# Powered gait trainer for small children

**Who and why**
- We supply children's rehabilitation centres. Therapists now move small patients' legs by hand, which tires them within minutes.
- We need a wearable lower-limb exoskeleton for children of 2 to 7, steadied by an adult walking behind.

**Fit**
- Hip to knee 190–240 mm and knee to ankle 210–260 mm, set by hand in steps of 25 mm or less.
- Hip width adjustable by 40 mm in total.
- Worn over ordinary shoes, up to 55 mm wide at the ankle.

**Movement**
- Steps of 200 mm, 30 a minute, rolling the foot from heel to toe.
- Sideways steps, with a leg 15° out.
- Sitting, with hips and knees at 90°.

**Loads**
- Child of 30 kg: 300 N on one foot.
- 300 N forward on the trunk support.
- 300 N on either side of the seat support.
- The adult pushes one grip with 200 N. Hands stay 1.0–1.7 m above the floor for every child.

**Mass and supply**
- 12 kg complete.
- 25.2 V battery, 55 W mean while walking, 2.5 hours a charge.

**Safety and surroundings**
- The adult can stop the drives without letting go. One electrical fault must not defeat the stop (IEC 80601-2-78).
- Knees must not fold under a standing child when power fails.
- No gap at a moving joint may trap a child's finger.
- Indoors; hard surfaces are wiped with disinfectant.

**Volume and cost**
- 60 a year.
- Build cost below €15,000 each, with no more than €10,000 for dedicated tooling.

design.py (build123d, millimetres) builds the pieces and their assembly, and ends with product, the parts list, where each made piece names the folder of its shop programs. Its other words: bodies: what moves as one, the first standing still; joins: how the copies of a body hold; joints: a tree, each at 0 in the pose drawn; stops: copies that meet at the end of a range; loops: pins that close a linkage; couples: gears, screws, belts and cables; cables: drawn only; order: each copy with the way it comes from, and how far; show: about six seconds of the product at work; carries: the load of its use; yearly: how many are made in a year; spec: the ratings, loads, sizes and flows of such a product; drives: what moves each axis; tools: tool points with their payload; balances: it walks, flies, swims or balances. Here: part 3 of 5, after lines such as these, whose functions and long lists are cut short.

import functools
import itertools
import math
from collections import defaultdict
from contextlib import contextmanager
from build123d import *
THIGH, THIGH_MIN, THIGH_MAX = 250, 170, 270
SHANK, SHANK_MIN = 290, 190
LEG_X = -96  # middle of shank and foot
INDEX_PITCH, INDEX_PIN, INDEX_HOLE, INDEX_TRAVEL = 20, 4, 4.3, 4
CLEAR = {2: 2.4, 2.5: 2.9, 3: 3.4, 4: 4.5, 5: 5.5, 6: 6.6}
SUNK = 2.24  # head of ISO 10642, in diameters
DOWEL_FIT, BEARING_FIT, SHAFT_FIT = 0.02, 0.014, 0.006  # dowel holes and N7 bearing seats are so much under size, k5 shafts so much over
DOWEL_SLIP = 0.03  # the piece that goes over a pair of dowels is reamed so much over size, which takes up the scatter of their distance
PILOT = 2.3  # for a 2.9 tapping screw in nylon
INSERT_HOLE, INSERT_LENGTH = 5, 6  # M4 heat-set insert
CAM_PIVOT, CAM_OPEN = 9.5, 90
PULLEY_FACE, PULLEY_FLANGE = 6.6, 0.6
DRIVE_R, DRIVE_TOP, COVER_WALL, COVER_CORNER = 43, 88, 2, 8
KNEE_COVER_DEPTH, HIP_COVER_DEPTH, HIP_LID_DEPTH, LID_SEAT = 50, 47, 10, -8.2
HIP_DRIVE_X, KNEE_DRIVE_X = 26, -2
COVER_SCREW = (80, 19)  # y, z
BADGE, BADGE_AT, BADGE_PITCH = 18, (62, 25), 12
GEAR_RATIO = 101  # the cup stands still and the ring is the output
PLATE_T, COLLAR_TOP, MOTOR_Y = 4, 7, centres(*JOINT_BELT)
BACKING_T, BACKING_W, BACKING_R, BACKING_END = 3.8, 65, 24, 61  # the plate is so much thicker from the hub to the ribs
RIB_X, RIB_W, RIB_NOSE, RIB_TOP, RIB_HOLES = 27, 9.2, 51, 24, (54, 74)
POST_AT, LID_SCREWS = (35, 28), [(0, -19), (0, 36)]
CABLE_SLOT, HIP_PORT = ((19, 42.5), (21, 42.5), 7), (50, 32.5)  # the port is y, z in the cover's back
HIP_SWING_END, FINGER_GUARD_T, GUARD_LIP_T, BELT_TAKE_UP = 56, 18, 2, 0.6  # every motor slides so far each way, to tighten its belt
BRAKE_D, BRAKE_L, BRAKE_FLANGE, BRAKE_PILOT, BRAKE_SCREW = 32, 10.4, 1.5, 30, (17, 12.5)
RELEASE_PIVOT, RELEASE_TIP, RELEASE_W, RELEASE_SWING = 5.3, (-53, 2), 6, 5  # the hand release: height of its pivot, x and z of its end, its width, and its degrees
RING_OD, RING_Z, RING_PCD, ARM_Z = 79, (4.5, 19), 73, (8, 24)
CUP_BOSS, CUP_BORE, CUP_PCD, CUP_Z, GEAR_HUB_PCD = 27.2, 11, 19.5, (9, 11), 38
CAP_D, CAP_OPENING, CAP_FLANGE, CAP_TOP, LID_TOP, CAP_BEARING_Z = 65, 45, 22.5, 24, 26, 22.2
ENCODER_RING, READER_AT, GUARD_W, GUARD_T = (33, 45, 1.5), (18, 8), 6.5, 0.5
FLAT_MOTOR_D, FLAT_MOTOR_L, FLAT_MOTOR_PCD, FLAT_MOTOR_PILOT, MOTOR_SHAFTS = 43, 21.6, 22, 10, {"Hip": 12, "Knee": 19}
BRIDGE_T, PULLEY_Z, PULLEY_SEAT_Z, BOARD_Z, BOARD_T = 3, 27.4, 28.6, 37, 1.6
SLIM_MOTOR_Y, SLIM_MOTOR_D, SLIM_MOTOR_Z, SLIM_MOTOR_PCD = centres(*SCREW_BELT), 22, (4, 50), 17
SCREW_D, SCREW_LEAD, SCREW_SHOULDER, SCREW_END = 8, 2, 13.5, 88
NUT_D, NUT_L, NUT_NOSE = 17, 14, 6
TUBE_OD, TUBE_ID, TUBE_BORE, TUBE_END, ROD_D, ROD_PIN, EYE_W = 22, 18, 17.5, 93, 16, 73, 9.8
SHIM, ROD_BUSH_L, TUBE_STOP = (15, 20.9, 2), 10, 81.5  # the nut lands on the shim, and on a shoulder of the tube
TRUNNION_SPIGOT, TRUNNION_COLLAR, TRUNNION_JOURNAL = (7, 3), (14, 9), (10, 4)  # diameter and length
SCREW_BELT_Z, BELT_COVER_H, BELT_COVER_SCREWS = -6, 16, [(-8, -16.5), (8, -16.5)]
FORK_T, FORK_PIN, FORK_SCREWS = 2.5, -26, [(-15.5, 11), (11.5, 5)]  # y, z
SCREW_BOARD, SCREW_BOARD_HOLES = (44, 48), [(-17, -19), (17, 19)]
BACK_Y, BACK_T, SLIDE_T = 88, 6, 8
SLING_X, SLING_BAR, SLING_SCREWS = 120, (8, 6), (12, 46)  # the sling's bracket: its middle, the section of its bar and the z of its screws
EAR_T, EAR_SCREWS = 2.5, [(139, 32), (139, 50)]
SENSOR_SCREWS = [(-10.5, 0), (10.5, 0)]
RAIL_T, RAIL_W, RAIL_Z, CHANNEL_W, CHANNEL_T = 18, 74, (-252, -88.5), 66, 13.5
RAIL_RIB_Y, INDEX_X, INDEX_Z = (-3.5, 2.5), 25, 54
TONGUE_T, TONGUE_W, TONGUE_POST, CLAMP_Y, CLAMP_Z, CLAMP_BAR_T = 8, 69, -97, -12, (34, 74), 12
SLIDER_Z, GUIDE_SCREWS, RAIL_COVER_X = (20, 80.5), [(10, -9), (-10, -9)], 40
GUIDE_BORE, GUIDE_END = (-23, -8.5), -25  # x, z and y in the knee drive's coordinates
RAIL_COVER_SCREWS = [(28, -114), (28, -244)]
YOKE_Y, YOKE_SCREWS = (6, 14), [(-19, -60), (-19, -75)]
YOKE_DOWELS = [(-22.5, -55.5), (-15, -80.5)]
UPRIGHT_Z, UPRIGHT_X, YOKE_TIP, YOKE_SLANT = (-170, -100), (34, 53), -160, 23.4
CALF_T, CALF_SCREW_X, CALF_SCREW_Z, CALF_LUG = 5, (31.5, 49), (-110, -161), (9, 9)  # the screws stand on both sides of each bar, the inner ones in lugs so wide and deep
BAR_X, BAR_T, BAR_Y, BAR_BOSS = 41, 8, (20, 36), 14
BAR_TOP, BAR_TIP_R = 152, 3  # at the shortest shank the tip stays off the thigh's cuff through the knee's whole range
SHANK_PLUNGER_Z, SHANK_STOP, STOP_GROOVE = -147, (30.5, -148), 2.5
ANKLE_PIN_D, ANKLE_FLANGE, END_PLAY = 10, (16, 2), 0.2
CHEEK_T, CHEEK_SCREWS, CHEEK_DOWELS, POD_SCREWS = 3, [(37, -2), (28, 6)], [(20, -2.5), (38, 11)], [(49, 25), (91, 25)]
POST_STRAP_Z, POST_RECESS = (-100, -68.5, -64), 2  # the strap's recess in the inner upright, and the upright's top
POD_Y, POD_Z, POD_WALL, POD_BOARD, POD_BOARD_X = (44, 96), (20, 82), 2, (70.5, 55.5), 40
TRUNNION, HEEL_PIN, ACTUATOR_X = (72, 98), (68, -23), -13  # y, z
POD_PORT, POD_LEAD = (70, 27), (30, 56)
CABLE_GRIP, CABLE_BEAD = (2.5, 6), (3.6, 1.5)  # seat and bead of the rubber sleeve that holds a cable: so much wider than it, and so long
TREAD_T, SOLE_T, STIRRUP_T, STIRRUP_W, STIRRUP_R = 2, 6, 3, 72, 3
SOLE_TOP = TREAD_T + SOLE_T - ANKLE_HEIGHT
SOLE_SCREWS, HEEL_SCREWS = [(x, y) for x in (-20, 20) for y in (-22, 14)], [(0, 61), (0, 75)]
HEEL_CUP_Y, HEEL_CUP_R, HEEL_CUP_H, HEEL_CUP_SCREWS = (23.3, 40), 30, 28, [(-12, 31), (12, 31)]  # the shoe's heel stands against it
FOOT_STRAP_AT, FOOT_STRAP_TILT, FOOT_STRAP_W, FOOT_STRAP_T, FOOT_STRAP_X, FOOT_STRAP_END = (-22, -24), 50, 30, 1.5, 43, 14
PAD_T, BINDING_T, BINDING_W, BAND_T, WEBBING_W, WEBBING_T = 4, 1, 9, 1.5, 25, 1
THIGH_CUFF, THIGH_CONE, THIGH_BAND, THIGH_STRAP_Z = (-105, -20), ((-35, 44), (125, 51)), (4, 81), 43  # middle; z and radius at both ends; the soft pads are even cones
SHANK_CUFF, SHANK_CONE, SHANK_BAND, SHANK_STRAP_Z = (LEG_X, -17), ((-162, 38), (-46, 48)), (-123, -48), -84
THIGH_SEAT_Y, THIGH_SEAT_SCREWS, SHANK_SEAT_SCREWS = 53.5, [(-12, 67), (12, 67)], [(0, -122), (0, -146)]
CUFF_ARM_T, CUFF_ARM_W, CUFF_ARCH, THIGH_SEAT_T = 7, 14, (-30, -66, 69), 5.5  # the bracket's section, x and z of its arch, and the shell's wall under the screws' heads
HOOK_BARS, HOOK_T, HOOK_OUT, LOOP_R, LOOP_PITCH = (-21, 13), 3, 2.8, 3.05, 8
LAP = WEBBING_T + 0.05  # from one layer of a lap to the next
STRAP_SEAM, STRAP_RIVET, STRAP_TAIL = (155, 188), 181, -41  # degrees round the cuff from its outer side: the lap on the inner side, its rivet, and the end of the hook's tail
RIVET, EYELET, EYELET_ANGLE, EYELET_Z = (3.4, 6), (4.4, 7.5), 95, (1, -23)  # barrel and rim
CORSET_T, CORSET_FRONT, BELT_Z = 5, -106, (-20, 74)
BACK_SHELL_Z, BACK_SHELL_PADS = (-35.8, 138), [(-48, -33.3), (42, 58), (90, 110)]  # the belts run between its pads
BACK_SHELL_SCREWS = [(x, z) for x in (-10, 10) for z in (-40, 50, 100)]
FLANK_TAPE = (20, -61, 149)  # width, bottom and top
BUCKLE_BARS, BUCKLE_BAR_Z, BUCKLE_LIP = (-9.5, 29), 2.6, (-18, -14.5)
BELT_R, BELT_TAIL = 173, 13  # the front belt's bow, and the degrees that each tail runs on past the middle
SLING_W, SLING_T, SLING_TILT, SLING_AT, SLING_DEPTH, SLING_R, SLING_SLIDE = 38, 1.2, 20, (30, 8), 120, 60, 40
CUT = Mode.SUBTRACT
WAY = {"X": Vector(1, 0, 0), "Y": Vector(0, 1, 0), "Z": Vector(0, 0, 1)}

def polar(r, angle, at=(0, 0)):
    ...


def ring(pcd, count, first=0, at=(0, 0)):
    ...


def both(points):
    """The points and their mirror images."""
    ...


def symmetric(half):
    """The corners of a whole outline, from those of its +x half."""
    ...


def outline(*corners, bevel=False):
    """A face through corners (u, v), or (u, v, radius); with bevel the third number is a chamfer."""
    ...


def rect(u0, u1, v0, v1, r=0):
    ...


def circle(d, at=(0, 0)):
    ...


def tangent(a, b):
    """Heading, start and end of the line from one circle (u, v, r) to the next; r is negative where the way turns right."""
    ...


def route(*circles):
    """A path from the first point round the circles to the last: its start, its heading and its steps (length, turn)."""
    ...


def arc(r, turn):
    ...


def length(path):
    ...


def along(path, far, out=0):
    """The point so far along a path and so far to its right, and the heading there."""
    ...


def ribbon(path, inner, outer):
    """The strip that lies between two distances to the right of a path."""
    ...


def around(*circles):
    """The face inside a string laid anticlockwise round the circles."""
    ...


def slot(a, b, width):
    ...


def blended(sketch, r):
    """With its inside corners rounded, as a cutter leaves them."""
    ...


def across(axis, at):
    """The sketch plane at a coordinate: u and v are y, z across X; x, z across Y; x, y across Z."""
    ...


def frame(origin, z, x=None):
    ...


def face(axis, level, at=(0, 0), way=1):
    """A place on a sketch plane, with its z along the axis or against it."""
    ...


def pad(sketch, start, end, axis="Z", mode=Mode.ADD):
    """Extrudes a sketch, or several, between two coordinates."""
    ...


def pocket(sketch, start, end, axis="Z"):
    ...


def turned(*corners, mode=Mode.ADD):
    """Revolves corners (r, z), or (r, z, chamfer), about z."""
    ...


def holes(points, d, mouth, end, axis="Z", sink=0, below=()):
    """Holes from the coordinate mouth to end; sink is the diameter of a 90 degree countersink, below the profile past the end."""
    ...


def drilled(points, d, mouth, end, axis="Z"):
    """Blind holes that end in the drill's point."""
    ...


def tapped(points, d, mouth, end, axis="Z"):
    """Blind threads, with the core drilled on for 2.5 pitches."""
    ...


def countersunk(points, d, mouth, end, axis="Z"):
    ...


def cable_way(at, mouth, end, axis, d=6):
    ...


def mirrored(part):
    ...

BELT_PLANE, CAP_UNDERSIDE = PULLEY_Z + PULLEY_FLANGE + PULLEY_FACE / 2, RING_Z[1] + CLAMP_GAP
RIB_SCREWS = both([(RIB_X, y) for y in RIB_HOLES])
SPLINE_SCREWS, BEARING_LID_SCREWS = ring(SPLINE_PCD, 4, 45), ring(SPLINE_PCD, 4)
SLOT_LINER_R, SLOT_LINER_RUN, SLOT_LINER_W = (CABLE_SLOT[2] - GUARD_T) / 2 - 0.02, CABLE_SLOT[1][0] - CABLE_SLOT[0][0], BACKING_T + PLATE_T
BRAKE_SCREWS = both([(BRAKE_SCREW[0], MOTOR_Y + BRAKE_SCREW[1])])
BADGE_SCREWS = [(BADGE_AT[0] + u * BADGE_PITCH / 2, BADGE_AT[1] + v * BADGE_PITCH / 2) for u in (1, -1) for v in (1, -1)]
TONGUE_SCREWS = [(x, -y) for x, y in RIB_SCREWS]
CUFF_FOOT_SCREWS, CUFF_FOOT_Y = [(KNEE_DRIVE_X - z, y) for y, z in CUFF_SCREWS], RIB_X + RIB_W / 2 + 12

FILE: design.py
# ---------------------------------------------------------------- shank and foot
def upright(side):
    """The channel in which an ankle bar slides, with the threads of its plunger and of the calf plate."""
    middle = LEG_X + side * BAR_X
    body, back, (wide, deep) = rect(*sorted(LEG_X + side * x for x in UPRIGHT_X), *UPRIGHT_Z), BAR_Y[1] + 0.1, CALF_LUG
    lugs, screws = ([(LEG_X + side * x, z) for z in CALF_SCREW_Z] for x in CALF_SCREW_X)
    pad(body, YOKE_Y[1], back, "Y")
    pad(blended(body + [slot(at, (middle, at[1]), wide) for at in lugs], 3.2), back - deep, back, "Y")
    pocket(rect(middle - BAR_T / 2 - 0.05, middle + BAR_T / 2 + 0.05, UPRIGHT_Z[0] - 1, -40), BAR_Y[0], BAR_Y[1] + 1, "Y")
    holes([(middle, SHANK_PLUNGER_Z)], 8, YOKE_Y[1], BAR_Y[0], "Y")
    tapped(screws, 4, back, back - deep, "Y")
    holes(lugs, 4, back, back - deep, "Y")

@functools.cache
def make_left_yoke():
    edge = LEG_X + UPRIGHT_X[1]
    (shoulder, _), middle, foot = ((edge + (z - YOKE_TIP) * math.tan(math.radians(YOKE_SLANT)), z) for z in (-86, UPRIGHT_Z[1], -133))
    with BuildPart() as yoke:
        pad(outline((-50, -52, 3), (shoulder, -52, 4), (shoulder, -86, 15), foot, (-50, foot[1])), *YOKE_Y, "Y")
        pad(outline((-50, UPRIGHT_Z[1]), (-50, UPRIGHT_Z[0]), (edge, UPRIGHT_Z[0]), (edge, YOKE_TIP, 8), middle), YOKE_Y[1], BAR_Y[0] + 2, "Y")
        upright(1)
        low, high = SHANK_STRAP_Z - 15.5, SHANK_STRAP_Z + 16
        pocket(outline((-44, low, 3), (-33, low, 7.5), (-33, high, 3), (-44, high, 3)), *YOKE_Y, "Y")  # for the strap
        holes(YOKE_SCREWS, CLEAR[5], *YOKE_Y, "Y")
        holes(YOKE_DOWELS, 3 + DOWEL_SLIP, YOKE_Y[1], YOKE_Y[1] - 5, "Y", below=[(1.4, 0), (1.4, 0.7), (0, 1.54)])  # reamed, with the drill run on
    return yoke.part


def make_right_yoke():
    return mirrored(make_left_yoke())


@functools.cache
def make_left_inner_upright():
    face, wall, (low, high, top) = LEG_X - UPRIGHT_X[1], LEG_X - BAR_X - BAR_T / 2 - 0.05, POST_STRAP_Z
    with BuildPart() as post:
        pad(outline((face, UPRIGHT_Z[1] - 1), (wall, UPRIGHT_Z[1] - 1), (wall, top, 1), (face, top, 2)), YOKE_Y[1], BAR_Y[1] + 0.1, "Y")
        pad(blended(rect(face, wall, UPRIGHT_Z[0], -80) + rect(face, LEG_X - UPRIGHT_X[0], *UPRIGHT_Z), 3), YOKE_Y[1], BAR_Y[0], "Y")
        upright(-1)
        pocket(rect(wall - POST_RECESS, wall + 8, low, high, 2.6), YOKE_Y[1], BAR_Y[1] + 0.1, "Y")  # the strap goes round the post here, beside the ankle bar
        holes([SHANK_STOP], 3, face, wall, "X", sink=SUNK * 3 + 0.1)
    return post.part


def make_right_inner_upright():
    return mirrored(make_left_inner_upright())


CALF_SCREWS = both([(x, z) for x in CALF_SCREW_X for z in CALF_SCREW_Z])


def make_calf_plate():
    """The shank's inner side hangs on it: it is bent by the strap and twisted by the ankle's torque, and so has no windows."""
    with BuildPart() as plate:
        pad(rect(-UPRIGHT_X[1] - 1.5, UPRIGHT_X[1] + 1.5, *UPRIGHT_Z, 4), 0, CALF_T)
        countersunk(CALF_SCREWS + SHANK_SEAT_SCREWS, 4, 0, CALF_T)
    return plate.part


SHANK_SIZES = range(SHANK_MIN, SHANK + 1, INDEX_PITCH)


def make_ankle_bar():
    (front, back), half, stop, r = BAR_Y, BAR_T / 2, SHANK + SHANK_STOP[1], BAR_TIP_R
    groove = slot((SHANK_STOP[0], stop - 0.15), (SHANK_STOP[0], stop - SHANK + SHANK_MIN + 0.15), 3.3)  # its ends are the stops
    ticks = [slot(*[(y, size + UPRIGHT_Z[0] - 0.7) for y in (front - 1, front + 6.5)], 1.4) for size in SHANK_SIZES]  # read at the upright's edge, and wide enough for a cutter
    with BuildPart() as bar:
        pad(around((0, 0, BAR_BOSS), (back + 2, -3, 5), (back + 3, 12.5, 4), (back + 3, 19.6, -3), (back - r, BAR_TOP - r, r), (front + r, BAR_TOP - r, r), (front - 3.5, 18, -3.5)), -half, half, "X")
        for side in (1, -1):
            pocket(groove, side * half, side * (half - STOP_GROOVE), "X")
            pocket(ticks, side * half, side * (half - 0.25), "X")
        holes([(0, 0)], ANKLE_PIN_D + 2, half, -half, "X")
        holes(SENSOR_SCREWS, 2.5, half, -half, "X")
        holes(CHEEK_SCREWS, 4, half, -half, "X")
        holes(CHEEK_DOWELS, 4 - DOWEL_FIT, half, -half, "X")
        drilled([(0, size + SHANK_PLUNGER_Z) for size in SHANK_SIZES], INDEX_HOLE, front, front + 4.5, "Y")
    return bar.part


def make_pod_cheek():
    """x, y here are the ankle's y, z."""
    (front, back), (low, top), (near, far, roof) = POD_Y, POD_Z, (POD_PORT[0] - 9.3, POD_PORT[0] + 9.3, POD_PORT[1] + 9.3)
    with BuildPart() as cheek:
        pad(outline((15.5, -7.5, 3), (front + 6, -7.5, 8), (near, low - 6, 6), (near, low), (near, roof, 2), (far, roof, 2), (far, low), (back, low, 3), (back, top, 10),
                    (TRUNNION[0] + 7, TRUNNION[1] + 11, 11), (TRUNNION[0] - 6, TRUNNION[1] + 11, 11), (front, top + 1, 8), (front, 19, 3), (27, 17, 4), (15.5, 3, 4)), 0, CHEEK_T)
        holes([TRUNNION], TRUNNION_JOURNAL[0] + 2, CHEEK_T, 0)
        holes(CHEEK_SCREWS, CLEAR[4], CHEEK_T, 0)
        holes(CHEEK_DOWELS, 4 + DOWEL_SLIP, CHEEK_T, 0)
        holes(POD_SCREWS, 3.2, CHEEK_T, 0)
    return cheek.part


def pod_board_screws(hand):
    return [(POD_BOARD[0] + x, POD_BOARD[1] - hand * y) for x, y in SCREW_BOARD_HOLES]


def pod_case(hand):
    """A closed case round the board; the inner cheek is its lid, and the actuator's block roofs the slot."""
    (front, back), (low, top), half, wall = POD_Y, POD_Z, BAR_X + BAR_T / 2, POD_WALL
    body, way = rect(front, back, low, top, 3), rect(ACTUATOR_X - 12, ACTUATOR_X + SLIM_MOTOR_Y + BELT_TAKE_UP + 12, TRUNNION[0] - 14, TRUNNION[0] + 12, 11)
    scoop = Solid.extrude(across("Y", front - 1) * circle(240, (0, top + 102.5)), (0, 8, 28))
    with BuildPart() as pod:
        pad(body, -half, half, "X")
        pocket(rect(front + wall, back - 1.2, low + wall, top - 1.5, 1), -half, half - wall, "X")
        add(Pos(0, 1.7, 0) * scoop & Solid.extrude(across("X", -half) * body, (2 * half, 0, 0)))
        add(scoop, mode=CUT)  # room for the calf
        for side in (1, -1):
            pad([circle(7.5, at) for at in POD_SCREWS], side * half, side * (half - 10), "X")
            holes(POD_SCREWS, PILOT, side * half, side * (half - 10), "X")
        pad([circle(6.5, at) for at in pod_board_screws(hand)], POD_BOARD_X, half - 1, "X")
        holes(pod_board_screws(hand), PILOT, POD_BOARD_X, half, "X")
        pad(rect(POD_PORT[0] - 9, POD_PORT[0] + 9, POD_PORT[1] - 9, POD_PORT[1] + 9, 2), half - wall, half + 12, "X")  # the cable's boss
        pad(rect(POD_PORT[0] - 9, POD_PORT[0] + 9, low, POD_BOARD[1] - SCREW_BOARD[1] / 2 - 0.5), -half - CHEEK_T, wall - half, "X")  # shuts the inner cheek's notch but for a vent
        cable_way(POD_PORT, half + 12, half - wall, "X")
        holes([POD_LEAD], 4, low, low + wall)
        pocket(slot((ACTUATOR_X, TRUNNION[0] - 9), (ACTUATOR_X, TRUNNION[0]), TUBE_OD + 3), low, low + wall)
        pad(Face(way.outer_wire().offset_2d(1.2)), top - 1, top + 1)  # a drip rim
        pocket(way, top - 1.5, top + 1)
    return pod.part


def make_left_pod():
    return pod_case(1)


def make_right_pod():
    return mirrored(pod_case(-1))


ANKLE_PIN_END = BAR_X + BAR_T / 2 + END_PLAY - STIRRUP_W / 2
SENSOR_PIN_END = ANKLE_PIN_END + 3


def ankle_journal(end):
    """z points outward from the stirrup's lug. The pin goes through the lug from inside, and its flange is welded all round."""
    r, (flange, thick) = ANKLE_PIN_D / 2 - 0.015, ANKLE_FLANGE
    turned((0, -STIRRUP_T - thick), (flange / 2, -STIRRUP_T - thick, 0.5), (flange / 2, -STIRRUP_T), (r, -STIRRUP_T), (r, end, 0.5), (0, end))


def make_ankle_pin():
    with BuildPart() as pin:
        ankle_journal(ANKLE_PIN_END)
        tapped([(0, 0)], 4, ANKLE_PIN_END, ANKLE_PIN_END - 8)
    return pin.part


def make_sensor_pin():
    """The outer ankle pin, with the seat of the angle sensor's magnet."""
    with BuildPart() as pin:
        ankle_journal(SENSOR_PIN_END)
        holes([(0, 0)], 6.1, SENSOR_PIN_END, SENSOR_PIN_END - 2.5)
    return pin.part


def stirrup_lug():
    foot = SOLE_TOP + STIRRUP_T + STIRRUP_R
    return outline((-31, foot), (23, foot), (23, foot + 8, 10), (12.5, 12, 11), (-8, 12, 11), (-31, -19, 10))


def make_stirrup():
    half, top = STIRRUP_W / 2, SOLE_TOP + STIRRUP_T + STIRRUP_R
    floor = ((half - STIRRUP_T / 2, top), -90, [arc(STIRRUP_R + STIRRUP_T / 2, -90), (STIRRUP_W - 2 * STIRRUP_T - 2 * STIRRUP_R, 0), arc(STIRRUP_R + STIRRUP_T / 2, -90)])
    with BuildPart() as stirrup:
        pad(ribbon(floor, -STIRRUP_T / 2, STIRRUP_T / 2), -31, 23, "Y")
        for side in (1, -1):
            pad(stirrup_lug(), side * half, side * (half - STIRRUP_T), "X")
        pocket(stirrup_window(), SOLE_TOP, SOLE_TOP + STIRRUP_T)
        holes([(0, 0)], ANKLE_PIN_D, half, -half, "X")
        holes([FOOT_STRAP_AT], 4, half, -half, "X")
        countersunk(SOLE_SCREWS, 4, SOLE_TOP + STIRRUP_T, SOLE_TOP)
    return stirrup.part


def stirrup_window():
    return rect(-13, 13, -23, 15, 6)


def sole_outline():
    return outline(*symmetric([(30, -124, 27), (35, -75, 60), (32, 44, 20), (13, 58, 10), (11, 84, 8)]))


def make_foot_plate():
    with BuildPart() as plate:
        pad(sole_outline(), 0, SOLE_T)
        pocket([slot((x, -100), (x, -50), 14) for x in (13, -13)], 0, SOLE_T)
        holes(SOLE_SCREWS, 4, 0, SOLE_T)
        holes(HEEL_CUP_SCREWS, 3, 0, SOLE_T)
        countersunk(HEEL_SCREWS, 4, 0, SOLE_T)
    return plate.part


def make_tread():
    with BuildPart() as tread:
        pad(sole_outline(), 0, TREAD_T)
        holes(HEEL_SCREWS, 9.5, TREAD_T, 0)
    return tread.part


def make_heel_cup():
    """The foot strap draws the shoe back into it."""
    (front, back), middle = HEEL_CUP_Y, (0, HEEL_CUP_Y[1] - HEEL_CUP_R)
    with BuildPart() as cup:
        pad(circle(2 * HEEL_CUP_R + 7, middle), 0, HEEL_CUP_H)
        pad(outline((front, 0), (back + 5, 0), (back + 5, HEEL_CUP_H), (front + 5, HEEL_CUP_H, 5), (front, 14, 10)), -40, 40, "X", Mode.INTERSECT)
        pocket(circle(2 * HEEL_CUP_R, middle), STIRRUP_T, HEEL_CUP_H)
        countersunk(HEEL_CUP_SCREWS, 3, STIRRUP_T, 0)
    return cup.part


def make_heel_lever():
    half = -ACTUATOR_X - 5
    with BuildPart() as lever:
        pad(around((HEEL_PIN[0] - 11, SOLE_TOP + 1, 1), (HEEL_PIN[0] + 11, SOLE_TOP + 1, 1), (*HEEL_PIN, 7)), -half, half, "X")
        holes([HEEL_PIN], 6 - DOWEL_FIT, half, -half, "X")
        tapped(HEEL_SCREWS, 4, SOLE_TOP, SOLE_TOP + 9)
    return lever.part


# ---------------------------------------------------------------- harness: pads are flat patterns (u round the body, z) laid on a cone or on the waist
def cone_radius(cone, z):
    (z0, r0), (z1, r1) = cone
    return r0 + (r1 - r0) * (z - z0) / (z1 - z0)


def cone_slope(cone):
    return math.atan(cone_radius(cone, 1) - cone_radius(cone, 0))


def per_degree(cone):
    return math.radians((cone[0][1] + cone[1][1]) / 2)


def on_cone(cone, u, z, out):
    """u = 0 lies at the back; out is measured square to the cone."""
    x, y = polar(cone_radius(cone, z) + out * math.cos(cone_slope(cone)), 90 + u / per_degree(cone))
    return Vector(x, y, z - out * math.sin(cone_slope(cone)))


def cone_wall(cone, inner, outer, low, high, half):
    """The wall between two heights, half degrees to each side of the back."""
    corners = [on_cone(cone, -half * per_degree(cone), z, out) for z, out in ((low, inner), (low, outer), (high, outer), (high, inner))]
    return Solid.revolve(Face(Wire.make_polygon(corners)), 2 * half, Axis.Z)


def draped(pattern, wall, spot, inner, outer):
    """What lies of a wall under a flat pattern, with its edges square to the wall; spot(u, z, out) lays the pattern on."""
    edge = pattern.outer_wire().edges().sort_by(SortBy.LENGTH)[-1]
    near = [edge.position_at(0.5) + edge.tangent_at(0.5).cross(Vector(0, 0, way)) * 2 for way in (1, -1)]
    seed = next(spot(p.X, p.Y, (inner + outer) / 2) for p in near if pattern.is_inside(p))
    for wire in pattern.wires():
        fence = []
        for edge in wire.edges():
            count = max(4, math.ceil(edge.length / 4))
            points = edge.positions([k / count for k in range(count + 1)])
            rims = [Edge.make_spline([spot(p.X, p.Y, out) for p in points], parameters=list(range(count + 1))) for out in (inner - 1, outer + 1)]
            fence.append(Face.make_surface_from_curves(*rims))
        wall = next(part for part in wall.split(Shell(fence), keep=Keep.ALL) if part.is_inside(seed))
    return wall


def binding(pattern):
    """The tape round a pad's edge; its ends meet at the top."""
    return (Face(pattern.outer_wire(), [pattern.outer_wire().offset_2d(-BINDING_W)]) - rect(-0.25, 0.25, pattern.center().Y, 200)).face()


def cuff_pattern(cone, half):
    return outline(*symmetric([(angle * per_degree(cone), z, r) for angle, z, r in half]))


def thigh_pattern():
    return cuff_pattern(THIGH_CONE, [(45, 34, 25), (78, -38, 16), (108, -36, 16), (150, 12, 10), (178, 12, 10), (178, 74, 10), (146, 74, 10), (104, 125, 18), (50, 114, 40)])


def shank_pattern():
    return cuff_pattern(SHANK_CONE, [(178, -162, 26), (178, -52, 10), (80, -44, 14), (42, -95, 14)])


def band_pattern(cone, heights):
    """It lies round the front; u is measured from there."""
    return rect(-104 * per_degree(cone), 104 * per_degree(cone), *heights, 2)


PAD_LAYER, BINDING_LAYER, BAND_LAYER = (-PAD_T, 0), (0, BINDING_T), (BINDING_T, BINDING_T + BAND_T)


def eyelets():
    """Their places on the thigh pad."""
    spots = [[on_cone(THIGH_CONE, side * EYELET_ANGLE * per_degree(THIGH_CONE), z, out) for out in (0, 1)] for side in (1, -1) for z in EYELET_Z]
    return [frame(at, beyond - at) for at, beyond in spots]


def make_cuff_layer(cone, pattern, layer, punched=()):
    with BuildPart() as cloth:
        add(draped(pattern, cone_wall(cone, *layer, cone[0][0] - 15, cone[1][0] + 15, 179.5), functools.partial(on_cone, cone), *layer))
        for place in punched:
            with Locations(place):
                Cylinder(EYELET[0] / 2, 3 * PAD_T, mode=CUT)
    return cloth.part


def make_thigh_pad():
    return make_cuff_layer(THIGH_CONE, thigh_pattern(), PAD_LAYER, eyelets())


def make_thigh_binding():
    return make_cuff_layer(THIGH_CONE, binding(thigh_pattern()), BINDING_LAYER)


def make_thigh_band():
    return make_cuff_layer(THIGH_CONE, band_pattern(THIGH_CONE, THIGH_BAND), BAND_LAYER)


def make_shank_pad():
    return make_cuff_layer(SHANK_CONE, shank_pattern(), PAD_LAYER)


def make_shank_binding():
    return make_cuff_layer(SHANK_CONE, binding(shank_pattern()), BINDING_LAYER)


def make_shank_band():
    return make_cuff_layer(SHANK_CONE, band_pattern(SHANK_CONE, SHANK_BAND), BAND_LAYER)


def strap_radius(cone, z):
    return cone_radius(cone, z + WEBBING_W / 2) + BAND_LAYER[1] + WEBBING_T / 2


THIGH_STRAP_R, SHANK_STRAP_R = strap_radius(THIGH_CONE, THIGH_STRAP_Z), strap_radius(SHANK_CONE, SHANK_STRAP_Z)
THIGH_STRAP_BACK = 2.5  # the strap stands so much further out where it passes behind the shell


def make_thigh_shell():
    low, high = (THIGH_STRAP_Z + way * (WEBBING_W / 2 + 0.5) for way in (-1, 1))
    with BuildPart() as shell:
        pad(rect(-19, 19, low - 4, high + 3.5, 3), 38, THIGH_STRAP_R + THIGH_STRAP_BACK + 4.5, "Y")
        pad(rect(-19, 19, low, 78, 4), 38, THIGH_SEAT_Y, "Y")
        add(cone_wall(THIGH_CONE, -20, BINDING_T + 1, 20, 110, 90), mode=CUT)
        add(cone_wall(THIGH_CONE, BINDING_T, BINDING_T + 2.5, low - 4, 104, 70))
        add(cone_wall(THIGH_CONE, 0, BINDING_T + 1, 48, 100, 60))
        pocket([rect(side * 19, side * 70, 10, high + 4, 4) for side in (1, -1)], 0, THIGH_SEAT_Y, "Y")  # for the ankle bar's tip, with the knee bent and the shank short
        pocket(circle(2 * THIGH_STRAP_R + 2.6, (0, THIGH_STRAP_BACK)) - circle(2 * THIGH_STRAP_R - 1.6, (0, THIGH_STRAP_BACK)), low, high)  # the strap's tunnel
        holes(THIGH_SEAT_SCREWS, SUNK * 4 + 0.1, 38, THIGH_SEAT_Y - THIGH_SEAT_T, "Y")  # the heads lie under the pad
        countersunk(THIGH_SEAT_SCREWS, 4, THIGH_SEAT_Y - THIGH_SEAT_T, THIGH_SEAT_Y, "Y")
    return shell.part


def make_shank_shell():
    seat = BAR_Y[1] + 0.1 - SHANK_CUFF[1]
    with BuildPart() as shell:
        pad(rect(-8, 8, -151, -114, 4), 34, seat, "Y")
        add(cone_wall(SHANK_CONE, -20, 1, -160, -100, 60), mode=CUT)
        add(cone_wall(SHANK_CONE, 0, 2.5, -152, -106, 38))
        holes(SHANK_SEAT_SCREWS, INSERT_HOLE, seat, seat - INSERT_LENGTH - 1.5, "Y")
    return shell.part


def round_bar(x0, x1, y0, y1, inset=0.7, radius=1.6):
    """The circles that take webbing anticlockwise round a bar, from its corner at x1, y0."""
    return [(x, y, radius) for x, y in ((x1 - inset, y0 + inset), (x1 - inset, y1 - inset), (x0 + inset, y1 - inset), (x0 + inset, y0 + inset))]


def ladder_path(r, *anchor):
    """The base tape, from its anchor on the inner side round to the hook's prong."""
    under = -r - HOOK_OUT + LOOP_R
    return route(*anchor, (0, 0, r), (HOOK_BARS[0], under + 8, 8), (HOOK_BARS[0] + 11, under, 0))


def loop_path(r, ladder):
    """A second tape, sewn across the base between its loops; the prong stands in the last of them."""
    prong, lies = length(ladder) - 11, WEBBING_T + 1.6
    count = int((math.radians(360 - STRAP_SEAM[1] - 90) * r + HOOK_BARS[0] - 10) / LOOP_PITCH)
    first = prong - 4.8 - count * LOOP_PITCH
    waves = [(*along(ladder, first + k * LOOP_PITCH / 2, lies - 0.2 * (k % 2))[0], 1.6 if k % 2 else -1.6) for k in range(2 * count + 1)]
    return route((*along(ladder, first - 3, WEBBING_T)[0], 0), *waves, (HOOK_BARS[0], -r - HOOK_OUT, LOOP_R), (*along(ladder, prong + 4.8, lies)[0], -1.6), (*along(ladder, prong + 11, WEBBING_T)[0], 0))


def hook_path(r, *anchor):
    """From its anchor, round the outer side and through the hook's two slots; the tail sets the girth."""
    bar, tail = HOOK_BARS[1], r + WEBBING_T + 0.4
    return route(*anchor, (0, 0, -r), (bar, -r - HOOK_OUT, LOOP_R), (bar + 6.5, -r - 2.6, -2), (0, 0, tail), lap(tail, STRAP_TAIL))


def lap(r, angle):
    """A strap's end, lying on the layer below it."""
    return *polar(r + 0.005, angle), 0


def post_loop(r):
    """From its lap on the inner side, back along the strap and round the inner upright's post."""
    face, wall = -UPRIGHT_X[1], -BAR_X - BAR_T / 2 - 0.05 - POST_RECESS
    corners = [(x, y, -radius) for x, y, radius in reversed(round_bar(face, wall, YOKE_Y[1] - SHANK_CUFF[1], BAR_Y[1] + 0.1 - SHANK_CUFF[1]))]
    heading, start, _ = tangent(corners[-1], (0, 0, r))
    return lap(r + LAP, STRAP_SEAM[1]), (0, 0, -r - LAP), (*polar(5 + LAP, heading - 90, polar(9, heading, start)), 5), *corners


# Each cuff's webbing is one closed ring round the limb: at the thigh it goes through the shell, at the shank round the yoke's bar and the upright's post.
THIGH_LADDER = ladder_path(THIGH_STRAP_R, lap(THIGH_STRAP_R, STRAP_SEAM[0]))
THIGH_HOOK = hook_path(THIGH_STRAP_R, lap(THIGH_STRAP_R + WEBBING_T, STRAP_SEAM[1]), (0, 0, -THIGH_STRAP_R - WEBBING_T), (0, THIGH_STRAP_BACK, -THIGH_STRAP_R))
SHANK_LADDER = ladder_path(SHANK_STRAP_R, *post_loop(SHANK_STRAP_R))
SHANK_HOOK = hook_path(SHANK_STRAP_R, lap(SHANK_STRAP_R + LAP, STRAP_TAIL + 3), (0, 0, SHANK_STRAP_R + LAP), (49, 27, 5.5))
THIGH_LOOPS, SHANK_LOOPS = loop_path(THIGH_STRAP_R, THIGH_LADDER), loop_path(SHANK_STRAP_R, SHANK_LADDER)


def rivet_hole(r):
    """Place, heading and size of the hole through both layers of a lap."""
    return polar(r + WEBBING_T / 2, STRAP_RIVET), STRAP_RIVET, RIVET[0]


def make_strap(path, width=WEBBING_W, thick=WEBBING_T, hole=None):
    """Webbing along a path."""
    with BuildPart() as strap:
        pad(ribbon(path, -thick / 2, thick / 2), -width / 2, width / 2)
        if hole:
            at, heading, d = hole
            with Locations(Plane(Vector(at), z_dir=polar(1, heading))):
                Cylinder(d / 2, 3 * thick, mode=CUT)
    return strap.part


def make_thigh_ladder_strap():
    return make_strap(THIGH_LADDER, hole=rivet_hole(THIGH_STRAP_R))


def make_thigh_loop_tape():
    return make_strap(THIGH_LOOPS)


def make_thigh_hook_strap():
    return make_strap(THIGH_HOOK, hole=rivet_hole(THIGH_STRAP_R))


def make_shank_ladder_strap():
    return make_strap(SHANK_LADDER, hole=rivet_hole(SHANK_STRAP_R))


def make_shank_loop_tape():
    return make_strap(SHANK_LOOPS)


def make_shank_hook_strap():
    return make_strap(SHANK_HOOK)


def make_hook():
    with BuildPart() as hook:
        prong, bar = HOOK_BARS
        pad(outline((25, -17, 3), (25, 17, 5), (prong - 2, 17, 5), (prong - 2, -18, 1.9), (prong + 2, -18, 1.9), (prong + 2, 13, 2), (-6, 13, 2), (-6, -13, 1.5), (-11, -13, 1.9), (-11, -17, 1.9)), -HOOK_T / 2, HOOK_T / 2)
        pocket([rect(x - 2.5, x + 2.5, -13, 13, 1) for x in (bar - 4.5, bar + 4.5)], -HOOK_T / 2, HOOK_T / 2)
    return hook.part


FOOT_LEG = FOOT_STRAP_X + FOOT_STRAP_T / 2
UNDER_STRAP = ((-FOOT_LEG, -FOOT_STRAP_END), 90, [(FOOT_STRAP_END + 27, 0), arc(33, -90), (FOOT_LEG - 33 + 10, 0)])
OVER_STRAP = ((FOOT_LEG, -FOOT_STRAP_END), 90, [(FOOT_STRAP_END + 27 + FOOT_STRAP_T, 0), arc(33, 90), (2 * FOOT_LEG - 66, 0), arc(33 + FOOT_STRAP_T, 25)])
UNDER_HOLE, OVER_HOLE = (((side * FOOT_LEG, 0), 0, 4.2) for side in (-1, 1))  # melted through, and clamped between spacer and washer


def make_under_strap():
    return make_strap(UNDER_STRAP, FOOT_STRAP_W, FOOT_STRAP_T, UNDER_HOLE)


def make_over_strap():
    return make_strap(OVER_STRAP, FOOT_STRAP_W, FOOT_STRAP_T, OVER_HOLE)


# The waist, from the middle of the belly round the left side: belly, corner, buckle, flank, back.
BELLY, CORNER, BUCKLE_RUN, FLANK = [arc(160, 27), (2, 0)], [arc(10, 33)], [(52, 0)], [arc(45, 30), (40, 0), arc(55, 90)]
HALF_WAIST = ((0, CORSET_FRONT), 0, BELLY + CORNER + BUCKLE_RUN + FLANK)
WAIST_BACK = along(HALF_WAIST, length(HALF_WAIST))[0]
BUCKLE_START = sum(size for size, _ in BELLY + CORNER)
WING_STEPS = BUCKLE_RUN + FLANK + [(2 * WAIST_BACK[0], 0)] + FLANK[::-1] + BUCKLE_RUN
WINGS = (*along(HALF_WAIST, BUCKLE_START), WING_STEPS)
FRONT = (polar(160, -120, (0, CORSET_FRONT + 160)), -30, [arc(160, 60)])
CORSET_LAYER = (-CORSET_T, 0)


def on_path(path, u, z, out):
    """u is measured from the path's middle."""
    return Vector(*along(path, length(path) / 2 + u, out)[0], z)


def corset_pattern():
    end = length(WINGS) / 2 - 20
    return outline(*symmetric([(end - 130, -45, 40), (end - 62, -68, 22), (end - 6, -4, 40), (end, 158, 24), (end - 90, 148, 60), (50, 168, 60)]))


def belly_pattern():
    return rect(-75, 75, -79, 148, 42)


def make_waist_layer(path, pattern, layer):
    with BuildPart() as cloth:
        add(draped(pattern, Solid.extrude(Pos(0, 0, -100) * ribbon(path, *layer), (0, 0, 300)), functools.partial(on_path, path), *layer))
    return cloth.part


def make_corset():
    return make_waist_layer(WINGS, corset_pattern(), CORSET_LAYER)


def make_corset_binding():
    return make_waist_layer(WINGS, binding(corset_pattern()), BINDING_LAYER)


def make_belly_pad():
    return make_waist_layer(FRONT, belly_pattern(), CORSET_LAYER)


def make_belly_binding():
    return make_waist_layer(FRONT, binding(belly_pattern()), BINDING_LAYER)


def make_back_shell():
    wing, (low, top), back = [arc(55, 55)], BACK_SHELL_Z, WAIST_BACK[1]
    path = (*along(HALF_WAIST, length(HALF_WAIST) - wing[0][0]), wing + [(2 * WAIST_BACK[0], 0)] + wing)
    with BuildPart() as shell:
        pad(ribbon(path, 0, 2.5), low, top)
        pad(rect(-104, 104, low, top, 24), 0, BACK_Y, "Y", Mode.INTERSECT)
        pocket([slot((x, 6), (x, 26), 24) for x in (-40, 0, 40)], 70, BACK_Y, "Y")
        pad(rect(-30, 30, *BACK_SHELL_PADS[0], 4), back + 1.1, BACK_Y, "Y")
        pad([rect(-WAIST_BACK[0], WAIST_BACK[0], *heights, 5) for heights in BACK_SHELL_PADS[1:]], back + 1, BACK_Y, "Y")
        pocket([rect(side * 20, side * 48, sum(heights) / 2 - 4, sum(heights) / 2 + 4, 3) for side in (1, -1) for heights in BACK_SHELL_PADS[1:]], back + 2.5, BACK_Y, "Y")
        holes(BACK_SHELL_SCREWS, INSERT_HOLE, BACK_Y, BACK_Y - INSERT_LENGTH - 1, "Y")
    return shell.part


BELT_OUT = BINDING_T + WEBBING_T / 2
BUCKLE_LOOP = BUCKLE_BAR_Z - WEBBING_T / 2
BUCKLE_AT = BUCKLE_START + 1.5 - BUCKLE_LIP[0]
FLANK_START, SOCKET_BAR = BUCKLE_START + BUCKLE_RUN[0][0], BUCKLE_AT + BUCKLE_BARS[1]
FLANK_MIDDLE, (FLANK_X, FLANK_Y) = along(HALF_WAIST, FLANK_START, -45)[0], along(HALF_WAIST, FLANK_START + FLANK[0][0] + FLANK_TAPE[0] / 2)[0]


def whole_path(*half):
    """From the left end round the circles, and on round their mirror images."""
    return route(*half, *[(-x, y, r) for x, y, r in reversed(half)])


def on_buckle(x, z):
    at, heading = along(HALF_WAIST, BUCKLE_AT, BINDING_T + z)
    return polar(x, heading, at)


def belt_end(middle, r):
    """From the belly round the left plug's bar, and back under its lip as a tail that lies on a circle."""
    corner, lies = on_buckle(BUCKLE_LIP[0] - 3, -10 - BINDING_T), WEBBING_T / 2 + LAP
    return [(*corner, 10 + BELT_OUT), (*on_buckle(BUCKLE_BARS[0], BUCKLE_BAR_Z), -BUCKLE_LOOP), (*on_buckle(BUCKLE_LIP[1], lies + 1.8), 1.8),
            (*corner, -10 - BELT_OUT - LAP), (*middle, -r), (*polar(r + 0.005, -90 - BELT_TAIL, middle), 0)]


# The front belts are tacked to the belly pad only in the middle, and their tails lie across it, one over the other.
# Pulled in, the buckles ride over the pad until they are 20 apart: the girth, 650 as drawn, goes from 500 to 800.
BELT_MIDDLE = (0, CORSET_FRONT - WEBBING_T / 2 + BELT_R)
FRONT_BELT = route(*[(-x, y, r) for x, y, r in reversed(belt_end(BELT_MIDDLE, BELT_R + LAP))], (*BELT_MIDDLE, BELT_R), *belt_end((0, CORSET_FRONT + 164.5), 167.3))
# Each side belt is one length from buckle to buckle, behind the back shell, so that it ties the trunk to the frame.
SIDE_BELT = whole_path((*polar(45.5 + LAP + 0.005, -1, FLANK_MIDDLE), 0), (*FLANK_MIDDLE, -45.5 - LAP), (*along(HALF_WAIST, SOCKET_BAR, BINDING_T + BUCKLE_BAR_Z)[0], -BUCKLE_LOOP),
                       (*FLANK_MIDDLE, 45 + WEBBING_T / 2), (FLANK_X + WEBBING_T / 2 - 52, WAIST_BACK[1] + 3 - 52, 52))
SLING_CORNERS = round_bar(SLING_X - SLING_BAR[0] / 2, SLING_X + SLING_BAR[0] / 2, -SLING_BAR[1] / 2, SLING_BAR[1] / 2, SLING_T - 0.1, 1.5 * SLING_T)
SLING_LEG = SLING_CORNERS[2][0] - SLING_CORNERS[2][2]
SLING_TAIL = SLING_LEG + SLING_T + 0.05
SEAT_SLING = whole_path((SLING_TAIL, -SLING_SLIDE - 13, 0), (SLING_TAIL + 8, -24, -8), *SLING_CORNERS[:3], (SLING_LEG - SLING_R, SLING_R - SLING_DEPTH, -SLING_R))


def make_flank_tape():
    """Sewn down the corset's side, over both belts."""
    with BuildPart() as tape:
        pad(rect(-FLANK_TAPE[0] / 2, FLANK_TAPE[0] / 2, *FLANK_TAPE[1:]), 0, WEBBING_T)
    return tape.part


def make_front_belt():
    return make_strap(FRONT_BELT)


def make_side_belt():
    return make_strap(SIDE_BELT)


def make_seat_sling():
    return make_strap(SEAT_SLING, SLING_W, SLING_T)


# ---------------------------------------------------------------- laying out: places are given as on the left, and the right side takes their mirror image
PLACES, BODIES, JOINS, ORDER = defaultdict(list), defaultdict(list), [], []
JOINTS, STOPS, LOOPS, COUPLES, DRIVES, TOOLS, CABLES = [], [], [], [], [], [], []
UP, DOWN, OUT, IN, BACK, FORWARD = (0, 0, 1), (0, 0, -1), (1, 0, 0), (-1, 0, 0), (0, 1, 0), (0, -1, 0)
HIP_DRIVE, KNEE_DRIVE, ACTUATORS = frame((HIP_DRIVE_X, 0, 0), IN, BACK), frame((KNEE_DRIVE_X, 0, 0), IN, FORWARD), {}
SYMMETRY = {"Brake lever": Plane.XZ, "Clamp bar": Plane.XY, "Handle tube": Plane.XZ, "Buckle socket": Plane.XZ, "Buckle plug": Plane.XZ,
            "Fork plate": Plane.XY.offset(FORK_T / 2), "Pelvic slide": Plane.XY.offset(SLIDE_T / 2), "Ear plate": Plane.XY.offset(EAR_T / 2),
            "Pod cheek": Plane.XY.offset(CHEEK_T / 2), "Ring plunger": Plane.XZ, "Screw board": Plane.XZ,
            "Finger guard": Plane.XY.offset(FINGER_GUARD_T / 2), "Guard lip": Plane.XY.offset(GUARD_LIP_T / 2), "Sling bracket": Plane.XY.offset(SLING_BAR[0] / 2),
            **dict.fromkeys(["Hook", "Under strap", "Over strap", "Sling slide", *[f"{limb} {strap}" for limb in ("Thigh", "Shank") for strap in ("ladder strap", "loop tape", "hook strap")]], Plane.XY)}

class Side:
    """Puts the copies of one side in their places and bodies, in the order of assembly."""

    def __init__(self, name, hand):
        self.name, self.hand, self.steps = name, hand, ORDER

    def own(self, name):
        return f"{self.name} {name}"

    def point(self, place, at=(0, 0, 0)):
        x, y, z = (place * Pos(at)).position
        return [self.hand * x, y, z]

    def way(self, place, direction):
        return list(Vector(self.point(place, direction)) - Vector(self.point(place)))

    def copy(self, piece, body, place):
        if self.hand < 0:
            origin, x, z = (Vector(self.point(place, Vertex(*p).mirror(SYMMETRY.get(piece, Plane.YZ)).center())) for p in ((0, 0, 0), OUT, UP))
            place = frame(origin, z - origin, x - origin)
        PLACES[piece].append(place)
        BODIES[body].append(f"{piece}-{len(PLACES[piece])}")
        return BODIES[body][-1]

    def step(self, copies, place, way, travel):
        self.steps.append({"put": copies, **({"in_place": way} if isinstance(way, str) else {"from": self.way(place, way), "travel": travel})})

    def put(self, piece, body, place, way=UP, travel=60, **joins):
        """One copy, from a way in its own coordinates; joins such as press=other_copy."""
        return self.unit([(piece, body)], place, way, travel, **joins)[0]

    def unit(self, parts, place, way=UP, travel=60, **joins):
        """The parts of one bought unit; a join is made to the first."""
        copies = [self.copy(piece, body, place) for piece, body in parts]
        self.step(copies, place, way, travel)
        for kind, others in joins.items():
            JOINS.extend([copies[0], other, kind] for other in ([others] if isinstance(others, str) else others))
        return copies

    def row(self, piece, body, place, points, level, axis="Z", way=1, travel=40, **joins):
        """Screws, pins or spacers on a sketch plane, which come along their own z."""
        copies = [self.copy(piece, body, place * face(axis, level, at, way)) for at in points]
        self.step(copies, place, WAY[axis] * way, travel)
        JOINS.extend([copy, other, kind] for copy in copies for kind, other in joins.items())
        return copies

    def bearing(self, size, outside, inside, place, way=UP, travel=60, **joins):
        return self.unit([(f"Bearing {size} outer ring", outside), (f"Bearing {size} inner ring", inside)], place, way, travel, **joins)

    @contextmanager
    def aside(self, name, place, way=UP, travel=100):
        """What is put inside is built as a group, which then goes in as one."""
        outer, self.steps = self.steps, []
        yield
        ORDER.append({"group": name, "steps": self.steps})
        self.steps = outer
        self.step([f"@{name}"], place, way, travel)

    def joint(self, name, kind, on, moves, place, axis, limits=None, **more):
        """The right side's hinges turn as the mirror image of the left's."""
        axis = Vector(self.way(place, axis)) * (self.hand if kind == "hinge" else 1)
        JOINTS.append({"name": name, "type": kind, "on": on, "moves": moves, "at": self.point(place), "axis": list(axis), **({"range": list(limits)} if limits else {}), **more})


def since(limits, pose):
    return [limit - pose for limit in limits]


def lay_drive(side, joint, case, output, drive, arm):
    """A hip or knee drive without its cover: motor, belt, strain wave gear, output bearing, encoder and board."""
    knee, shaft, spinner = joint.endswith("knee"), f"{joint} input", f"{joint} rotor"
    plate, post = side.put("Drive plate", case, drive), (POST_AT[0] if knee else -POST_AT[0], POST_AT[1])  # the post stands in front, clear of the arm
    side.put("Slot liner", case, drive * Pos((-1 if knee else 1) * (CABLE_SLOT[0][0] + SLOT_LINER_RUN / 2), CABLE_SLOT[0][1], PLATE_T - SLOT_LINER_W / 2), glue=plate)
    with side.aside(f"{joint} arm", drive):
        ring_copy = side.put(f"{joint} arm", output, arm)
        side.unit([("Output bearing outer ring", output), ("Output bearing inner ring", case)], drive)
        side.put("O-ring", output, drive * Pos(0, 0, CAP_UNDERSIDE - 0.45))
    with side.aside(f"{joint} hub", drive):
        hub = side.put("Gear hub", case, drive)
        side.bearing(684, case, shaft, drive * Pos(0, 0, PLATE_T), DOWN, press=hub)
    side.row("Countersunk screw M4x12", case, drive, ring(GEAR_HUB_PCD, 6), -BACKING_T, way=-1)
    flexspline = side.put("Flexspline", case, drive)
    side.row("Cap screw M4x6", case, drive, ring(CUP_PCD, 8), CUP_Z[1])
    with side.aside(f"{joint} gear cap", drive):  # the spline slides over the cup while that is still round
        cap = side.put("Gear cap", output, arm)
        spline = side.put("Circular spline", output, arm, DOWN)
        side.row("Countersunk screw M3x6", output, arm, SPLINE_SCREWS, CAP_TOP)
    side.row("Cap screw M3x10", output, arm, ring(RING_PCD, 6), CAP_FLANGE)
    side.put("Guard band", output, arm * Pos(0, 0, CAP_UNDERSIDE + GUARD_W / 2), glue=cap)
    with side.aside(f"{joint} input shaft", drive):  # the wave generator goes in last, and is turned as it enters
        axle = side.put("Input shaft", shaft, drive)
        generator = side.put("Wave generator", shaft, drive, glue=axle)
        with side.aside(f"{joint} bearing lid", drive):
            lid = side.put("Bearing lid", output, arm)
            _, inner = side.bearing(688, output, shaft, arm * Pos(0, 0, CAP_BEARING_Z), DOWN, press=lid)
            side.put("Encoder ring", output, arm * Pos(0, 0, LID_TOP), glue=lid)
    JOINS.append([inner, axle, "press"])
    side.row("Countersunk screw M3x8", output, arm, BEARING_LID_SCREWS, LID_TOP)
    under = plate
    for piece, level, thickness in (("Finger guard", COLLAR_TOP, FINGER_GUARD_T), ("Guard lip", COLLAR_TOP + FINGER_GUARD_T, GUARD_LIP_T)):
        under = side.put(piece, case, drive * (Pos(0, 0, level + thickness) * Rot(0, 180, 0) if knee else Pos(0, 0, level)), DOWN if knee else UP, glue=under)
    motor = drive * Pos(0, MOTOR_Y, RIB_TOP)
    with side.aside(f"{joint} motor", drive):
        rotor, stator = side.unit([("Knee motor rotor" if knee else "Hip motor rotor", spinner), ("Knee motor stator" if knee else "Hip motor stator", case)], motor)
        side.put("Brake bridge" if knee else "Motor bridge", case, drive * Pos(0, 0, RIB_TOP))
        side.row("Countersunk screw M3x8", case, motor, ring(FLAT_MOTOR_PCD, 3, 90), BRIDGE_T)
    near, far = (both([(RIB_X, y)]) for y in RIB_HOLES)
    side.row("Standoff M3x10", case, drive, near, RIB_TOP + BRIDGE_T)
    side.row("Button screw M3x10", case, drive, far, RIB_TOP + BRIDGE_T)
    large = side.put("Gear pulley", shaft, drive * Pos(0, 0, BELT_PLANE), glue=axle)
    small = side.put("Joint motor pulley", spinner, drive * Pos(0, MOTOR_Y, BELT_PLANE), glue=rotor)
    belt = side.put("Joint belt", case, drive * Pos(0, 0, BELT_PLANE), "wound")  # endless, and slipped over the large pulley
    if knee:
        brake, release = drive * Pos(0, MOTOR_Y, BOARD_Z), f"{joint} release"
        _, *holders = side.unit([("Brake disc", spinner), ("Brake lever", release), ("Brake body", case)], brake)
        side.row("Button screw M3x6", case, drive, BRAKE_SCREWS, BOARD_Z + BRAKE_FLANGE)
        side.joint(release, "hinge", case, release, brake * Pos(0, 0, RELEASE_PIVOT), FORWARD, (0, RELEASE_SWING), holds_by=holders)
    side.row("Standoff M3x30", case, drive, [post], COLLAR_TOP)
    with side.aside(f"{joint} board", drive):
        board = side.put("Joint board", case, drive * Pos(0, 0, BOARD_Z))
        side.put("Encoder reader", case, drive * Pos(side.hand * READER_AT[0], READER_AT[1], BOARD_Z), DOWN, solder=board)
    side.row("Button screw M3x6", case, drive, [*near, post], BOARD_Z + BOARD_T)
    side.joint(shaft, "hinge", case, shaft, drive, DOWN if knee else UP)
    side.joint(spinner, "hinge", case, spinner, motor, DOWN if knee else UP)
    COUPLES.append({"follows": shaft, "drive": joint, "ratio": GEAR_RATIO if knee else -GEAR_RATIO, "between": [generator, spline if knee else flexspline], "unit": True})
    COUPLES.append({"follows": spinner, "drive": shaft, "between": [small, large], "belt": belt})
    # The drives are sized for walking. A child of 30 kg is raised from a seat, and lowered to it, by the adult at the handles.
    DRIVES.append({"joint": joint, "by": [stator, rotor], "rated": 14, "peak": 30, "speed": 170, "brake": knee})  # 0.13 N m x 168 x 0.65; 0.27 N m at 7.5 A
    return ring_copy


def lay_drive_cover(side, cover, case, drive):
    shell = side.put(side.own(cover), case, drive)
    for way in (1, -1):
        side.row("Button screw M3x20", case, drive, [COVER_SCREW], way * DRIVE_R, "X", way)
    return shell


def lay_actuator(side, joint, place, reach, eye_turn, **rating):
    """A ball screw actuator whose eye stands reach from its block."""
    case, rod, screw, spinner = (f"{joint} {part}" for part in ("actuator", "rod", "screw", "rotor"))
    ACTUATORS[joint] = place
    block = side.put("Actuator block", case, place)
    for z in (SCREW_SHOULDER - 12, SCREW_SHOULDER - 6):
        side.bearing(726, case, screw, place * Pos(0, 0, z))
    side.put("Shim ring", case, place * Pos(0, 0, SCREW_SHOULDER))
    root = place * Pos(0, 0, reach - ROD_PIN) * Rot(0, 0, eye_turn)
    with side.aside(rod, place, travel=130):
        spindle, nut = side.copy("Ball screw", screw, place), side.copy("Ball nut", rod, root)
        side.step([spindle, nut], place, UP, 60)
        push_rod = side.put("Push rod", rod, root, travel=80)
        side.put("Eye bush", rod, root * face("X", -4, (0, ROD_PIN)), press=push_rod)
    with side.aside(f"{joint} tube", place, travel=160):
        tube = side.put("Guide tube", case, place)
        side.put("Rod bush", case, place * Pos(0, 0, TUBE_END - ROD_BUSH_L), press=tube)
    large = side.put("Screw pulley", screw, place * Pos(0, 0, SCREW_BELT_Z), DOWN)
    side.put("Thin nut M6", screw, place * face("Z", SCREW_BELT_Z - PULLEY_FACE / 2, way=-1), glue=spindle)
    motor = place * Pos(0, SLIM_MOTOR_Y, SLIM_MOTOR_Z[0])
    stator, rotor = side.unit([("Screw motor stator", case), ("Screw motor rotor", spinner)], motor, travel=180)
    side.row("Button screw M3x8", case, place, ring(SLIM_MOTOR_PCD, 2, 0, (0, SLIM_MOTOR_Y)), 0, way=-1)  # drawn tight once the motor has stretched the belt
    small = side.put("Screw motor pulley", spinner, place * Pos(0, SLIM_MOTOR_Y, SCREW_BELT_Z), DOWN, glue=rotor)
    belt = side.put("Screw belt", case, place * Pos(0, 0, SCREW_BELT_Z), "wound")  # endless, and slipped over the large pulley
    side.put("Belt cover", case, place, DOWN)
    side.row("Cap screw M3x10", case, place, BELT_COVER_SCREWS, -5, way=-1)
    travel = since((SCREW_SHOULDER + SHIM[2] + NUT_L, TUBE_STOP), reach - ROD_PIN)
    side.joint(rod, "slide", case, rod, root, UP, travel)
    side.joint(screw, "hinge", case, screw, place, (0, 0, side.hand))
    side.joint(spinner, "hinge", case, spinner, motor, (0, 0, side.hand))
    COUPLES.append({"follows": screw, "drive": rod, "ratio": -360 / SCREW_LEAD, "between": [spindle, nut], "unit": True})
    COUPLES.append({"follows": spinner, "drive": screw, "between": [small, large], "belt": belt})
    DRIVES.append({"joint": joint, "by": [stator, rotor], **rating})
    return case, rod, block


def lay_plunger(side, name, piece, body, place):
    """An index plunger; the spring in its body keeps the pin in the hole."""
    copies = [side.copy(f"{piece} body", body, place), side.copy(piece, name, place)]
    side.step(copies, place, UP, 40)
    side.joint(name, "slide", body, name, place, UP, (0, INDEX_TRAVEL), holds_by=copies)
    return copies[1]


def lay_cam_lever(side, name, piece, body, place):
    stud, lever = side.unit([(f"{piece} stud", body), (piece, name)], place)
    side.joint(name, "hinge", body, name, place * Pos(0, 0, CAM_PIVOT), OUT, (0, CAM_OPEN), holds_by=[lever, stud])
    return stud


def lay_inserts(side, body, shell, place, points, level):
    side.row("Insert M4", body, place, points, level, "Y", press=shell)  # knurled, and melted in


def lay_cuff(side, limb, body, cuff, shell, strap_z, radius):
    """Pad, binding, band, hook and straps of a cuff; the caller links the straps to the frame."""
    level = cuff * Pos(0, 0, strap_z)
    pad_copy = side.put(f"{limb} pad", body, cuff, "wound", glue=shell)
    for place in eyelets() * (limb == "Thigh"):
        side.put("Eyelet", body, cuff * place, travel=10, stake=pad_copy)
    edge = side.put(f"{limb} binding", body, cuff, "wound", sew=pad_copy)
    side.put(f"{limb} band", body, cuff * Rot(0, 0, 180), "wound", sew=edge)
    hook = side.put("Hook", body, cuff * frame((0, -radius - HOOK_OUT, strap_z), FORWARD, OUT))
    ladder = side.put(f"{limb} ladder strap", body, level, "threaded")
    side.put(f"{limb} loop tape", body, level, "threaded", sew=ladder)  # the hook's prong stands in the last loop, between the two tapes
    strap = side.put(f"{limb} hook strap", body, level, "threaded", tie=hook, **({"sew": ladder} if limb == "Thigh" else {}))  # every lap is box-stitched
    side.put("Strap rivet", body, level * frame(polar(radius + 1.5 * WEBBING_T, STRAP_RIVET), polar(1, STRAP_RIVET)), travel=10, stake=ladder)
    return ladder, strap


def lay_thigh(side, root, thigh, knee, shank):
    hip, upper, carriage, lower = (side.own(name) for name in ("hip bracket", "thigh", "knee carriage", "shank"))
    lay_drive(side, side.own("hip"), upper, hip, thigh * HIP_DRIVE, root * frame((HIP_DRIVE_X, 0, 0), IN, UP))
    cover = lay_drive_cover(side, "hip cover", upper, thigh * HIP_DRIVE)
    side.row("Cable grommet", upper, thigh * HIP_DRIVE, [HIP_PORT], DRIVE_R + 5 - CABLE_GRIP[1], "X", press=cover)
    rail = side.put(side.own("thigh rail"), upper, thigh, OUT)
    side.row("Countersunk screw M5x16", upper, thigh, TONGUE_SCREWS, HIP_DRIVE_X + TONGUE_T, "X")
    side.put("Hip lid", upper, thigh * HIP_DRIVE, DOWN)
    side.row("Countersunk screw M3x10", upper, thigh * HIP_DRIVE, LID_SCREWS, LID_SEAT, way=-1)
    side.put(side.own("rail cover"), upper, thigh, OUT)
    side.row("Cap screw M3x8", upper, thigh, RAIL_COVER_SCREWS, RAIL_T + 3.8, "X")
    drive, cuff = knee * KNEE_DRIVE, knee * Pos(THIGH_CUFF)
    with side.aside(carriage, knee, IN):
        arm = lay_drive(side, side.own("knee"), carriage, lower, drive, shank * KNEE_DRIVE)
        side.row("Dowel pin 3x10", lower, shank, YOKE_DOWELS, YOKE_Y[1] + 5.5, "Y", -1, press=arm)
        side.put("Thigh slider", carriage, drive, DOWN)
        side.row("Cap screw M5x16", carriage, drive, RIB_SCREWS, -8, way=-1)
        guide = side.put(side.own("cable guide"), carriage, drive, FORWARD)
        side.row("Cable grommet", carriage, drive, [GUIDE_BORE], GUIDE_END + CABLE_GRIP[1], "Y", -1, press=guide)
        side.row("Cap screw M3x10", carriage, drive, GUIDE_SCREWS, SLIDER_Z[0] - 4, "Y", -1)
        lay_drive_cover(side, "knee cover", carriage, drive)
        side.put("Badge", carriage, drive * face("X", DRIVE_R, BADGE_AT))
        side.row("Tapping screw 2.2x6.5", carriage, drive, BADGE_SCREWS, DRIVE_R + 1, "X")
    bar_place = knee * Pos(RAIL_T, CLAMP_Y, INDEX_Z)
    side.put("Clamp bar", carriage, bar_place, OUT)
    levers = [side.own(f"{which} thigh lever") for which in ("lower", "upper")]
    studs = [lay_cam_lever(side, name, "Thigh lever", carriage, knee * frame((RAIL_T + CLAMP_BAR_T, CLAMP_Y, z), OUT, DOWN)) for name, z in zip(levers, CLAMP_Z)]
    pin = lay_plunger(side, side.own("thigh plunger"), "Ring plunger", carriage, bar_place * frame((INDEX_X - RAIL_T, -8, 0), FORWARD, OUT))
    with side.aside(side.own("thigh cuff"), knee, BACK, 160):
        side.put(side.own("cuff bracket"), carriage, knee)
        shell = side.put("Thigh shell", carriage, cuff, FORWARD)
        side.row("Countersunk screw M4x12", carriage, cuff, THIGH_SEAT_SCREWS, THIGH_SEAT_Y - THIGH_SEAT_T, "Y", -1)
        _, strap = lay_cuff(side, "Thigh", carriage, cuff, shell, THIGH_STRAP_Z, THIGH_STRAP_R)
        JOINS.append([strap, shell, "tie"])
    side.row("Cap screw M4x20", carriage, knee, CUFF_FOOT_SCREWS, CUFF_FOOT_Y, "Y")
    name = side.own("thigh length")  # shut, the cam levers carry the load with the plunger
    side.joint(name, "slide", upper, carriage, knee, DOWN, since((THIGH_MIN, THIGH_MAX), THIGH), after={**dict.fromkeys(levers, CAM_OPEN), side.own("thigh plunger"): INDEX_TRAVEL}, holds_by=[pin, rail])
    STOPS.extend({"joint": name, "at": size - THIGH, "between": [stud, rail]} for size, stud in zip((THIGH_MAX, THIGH_MIN), studs))
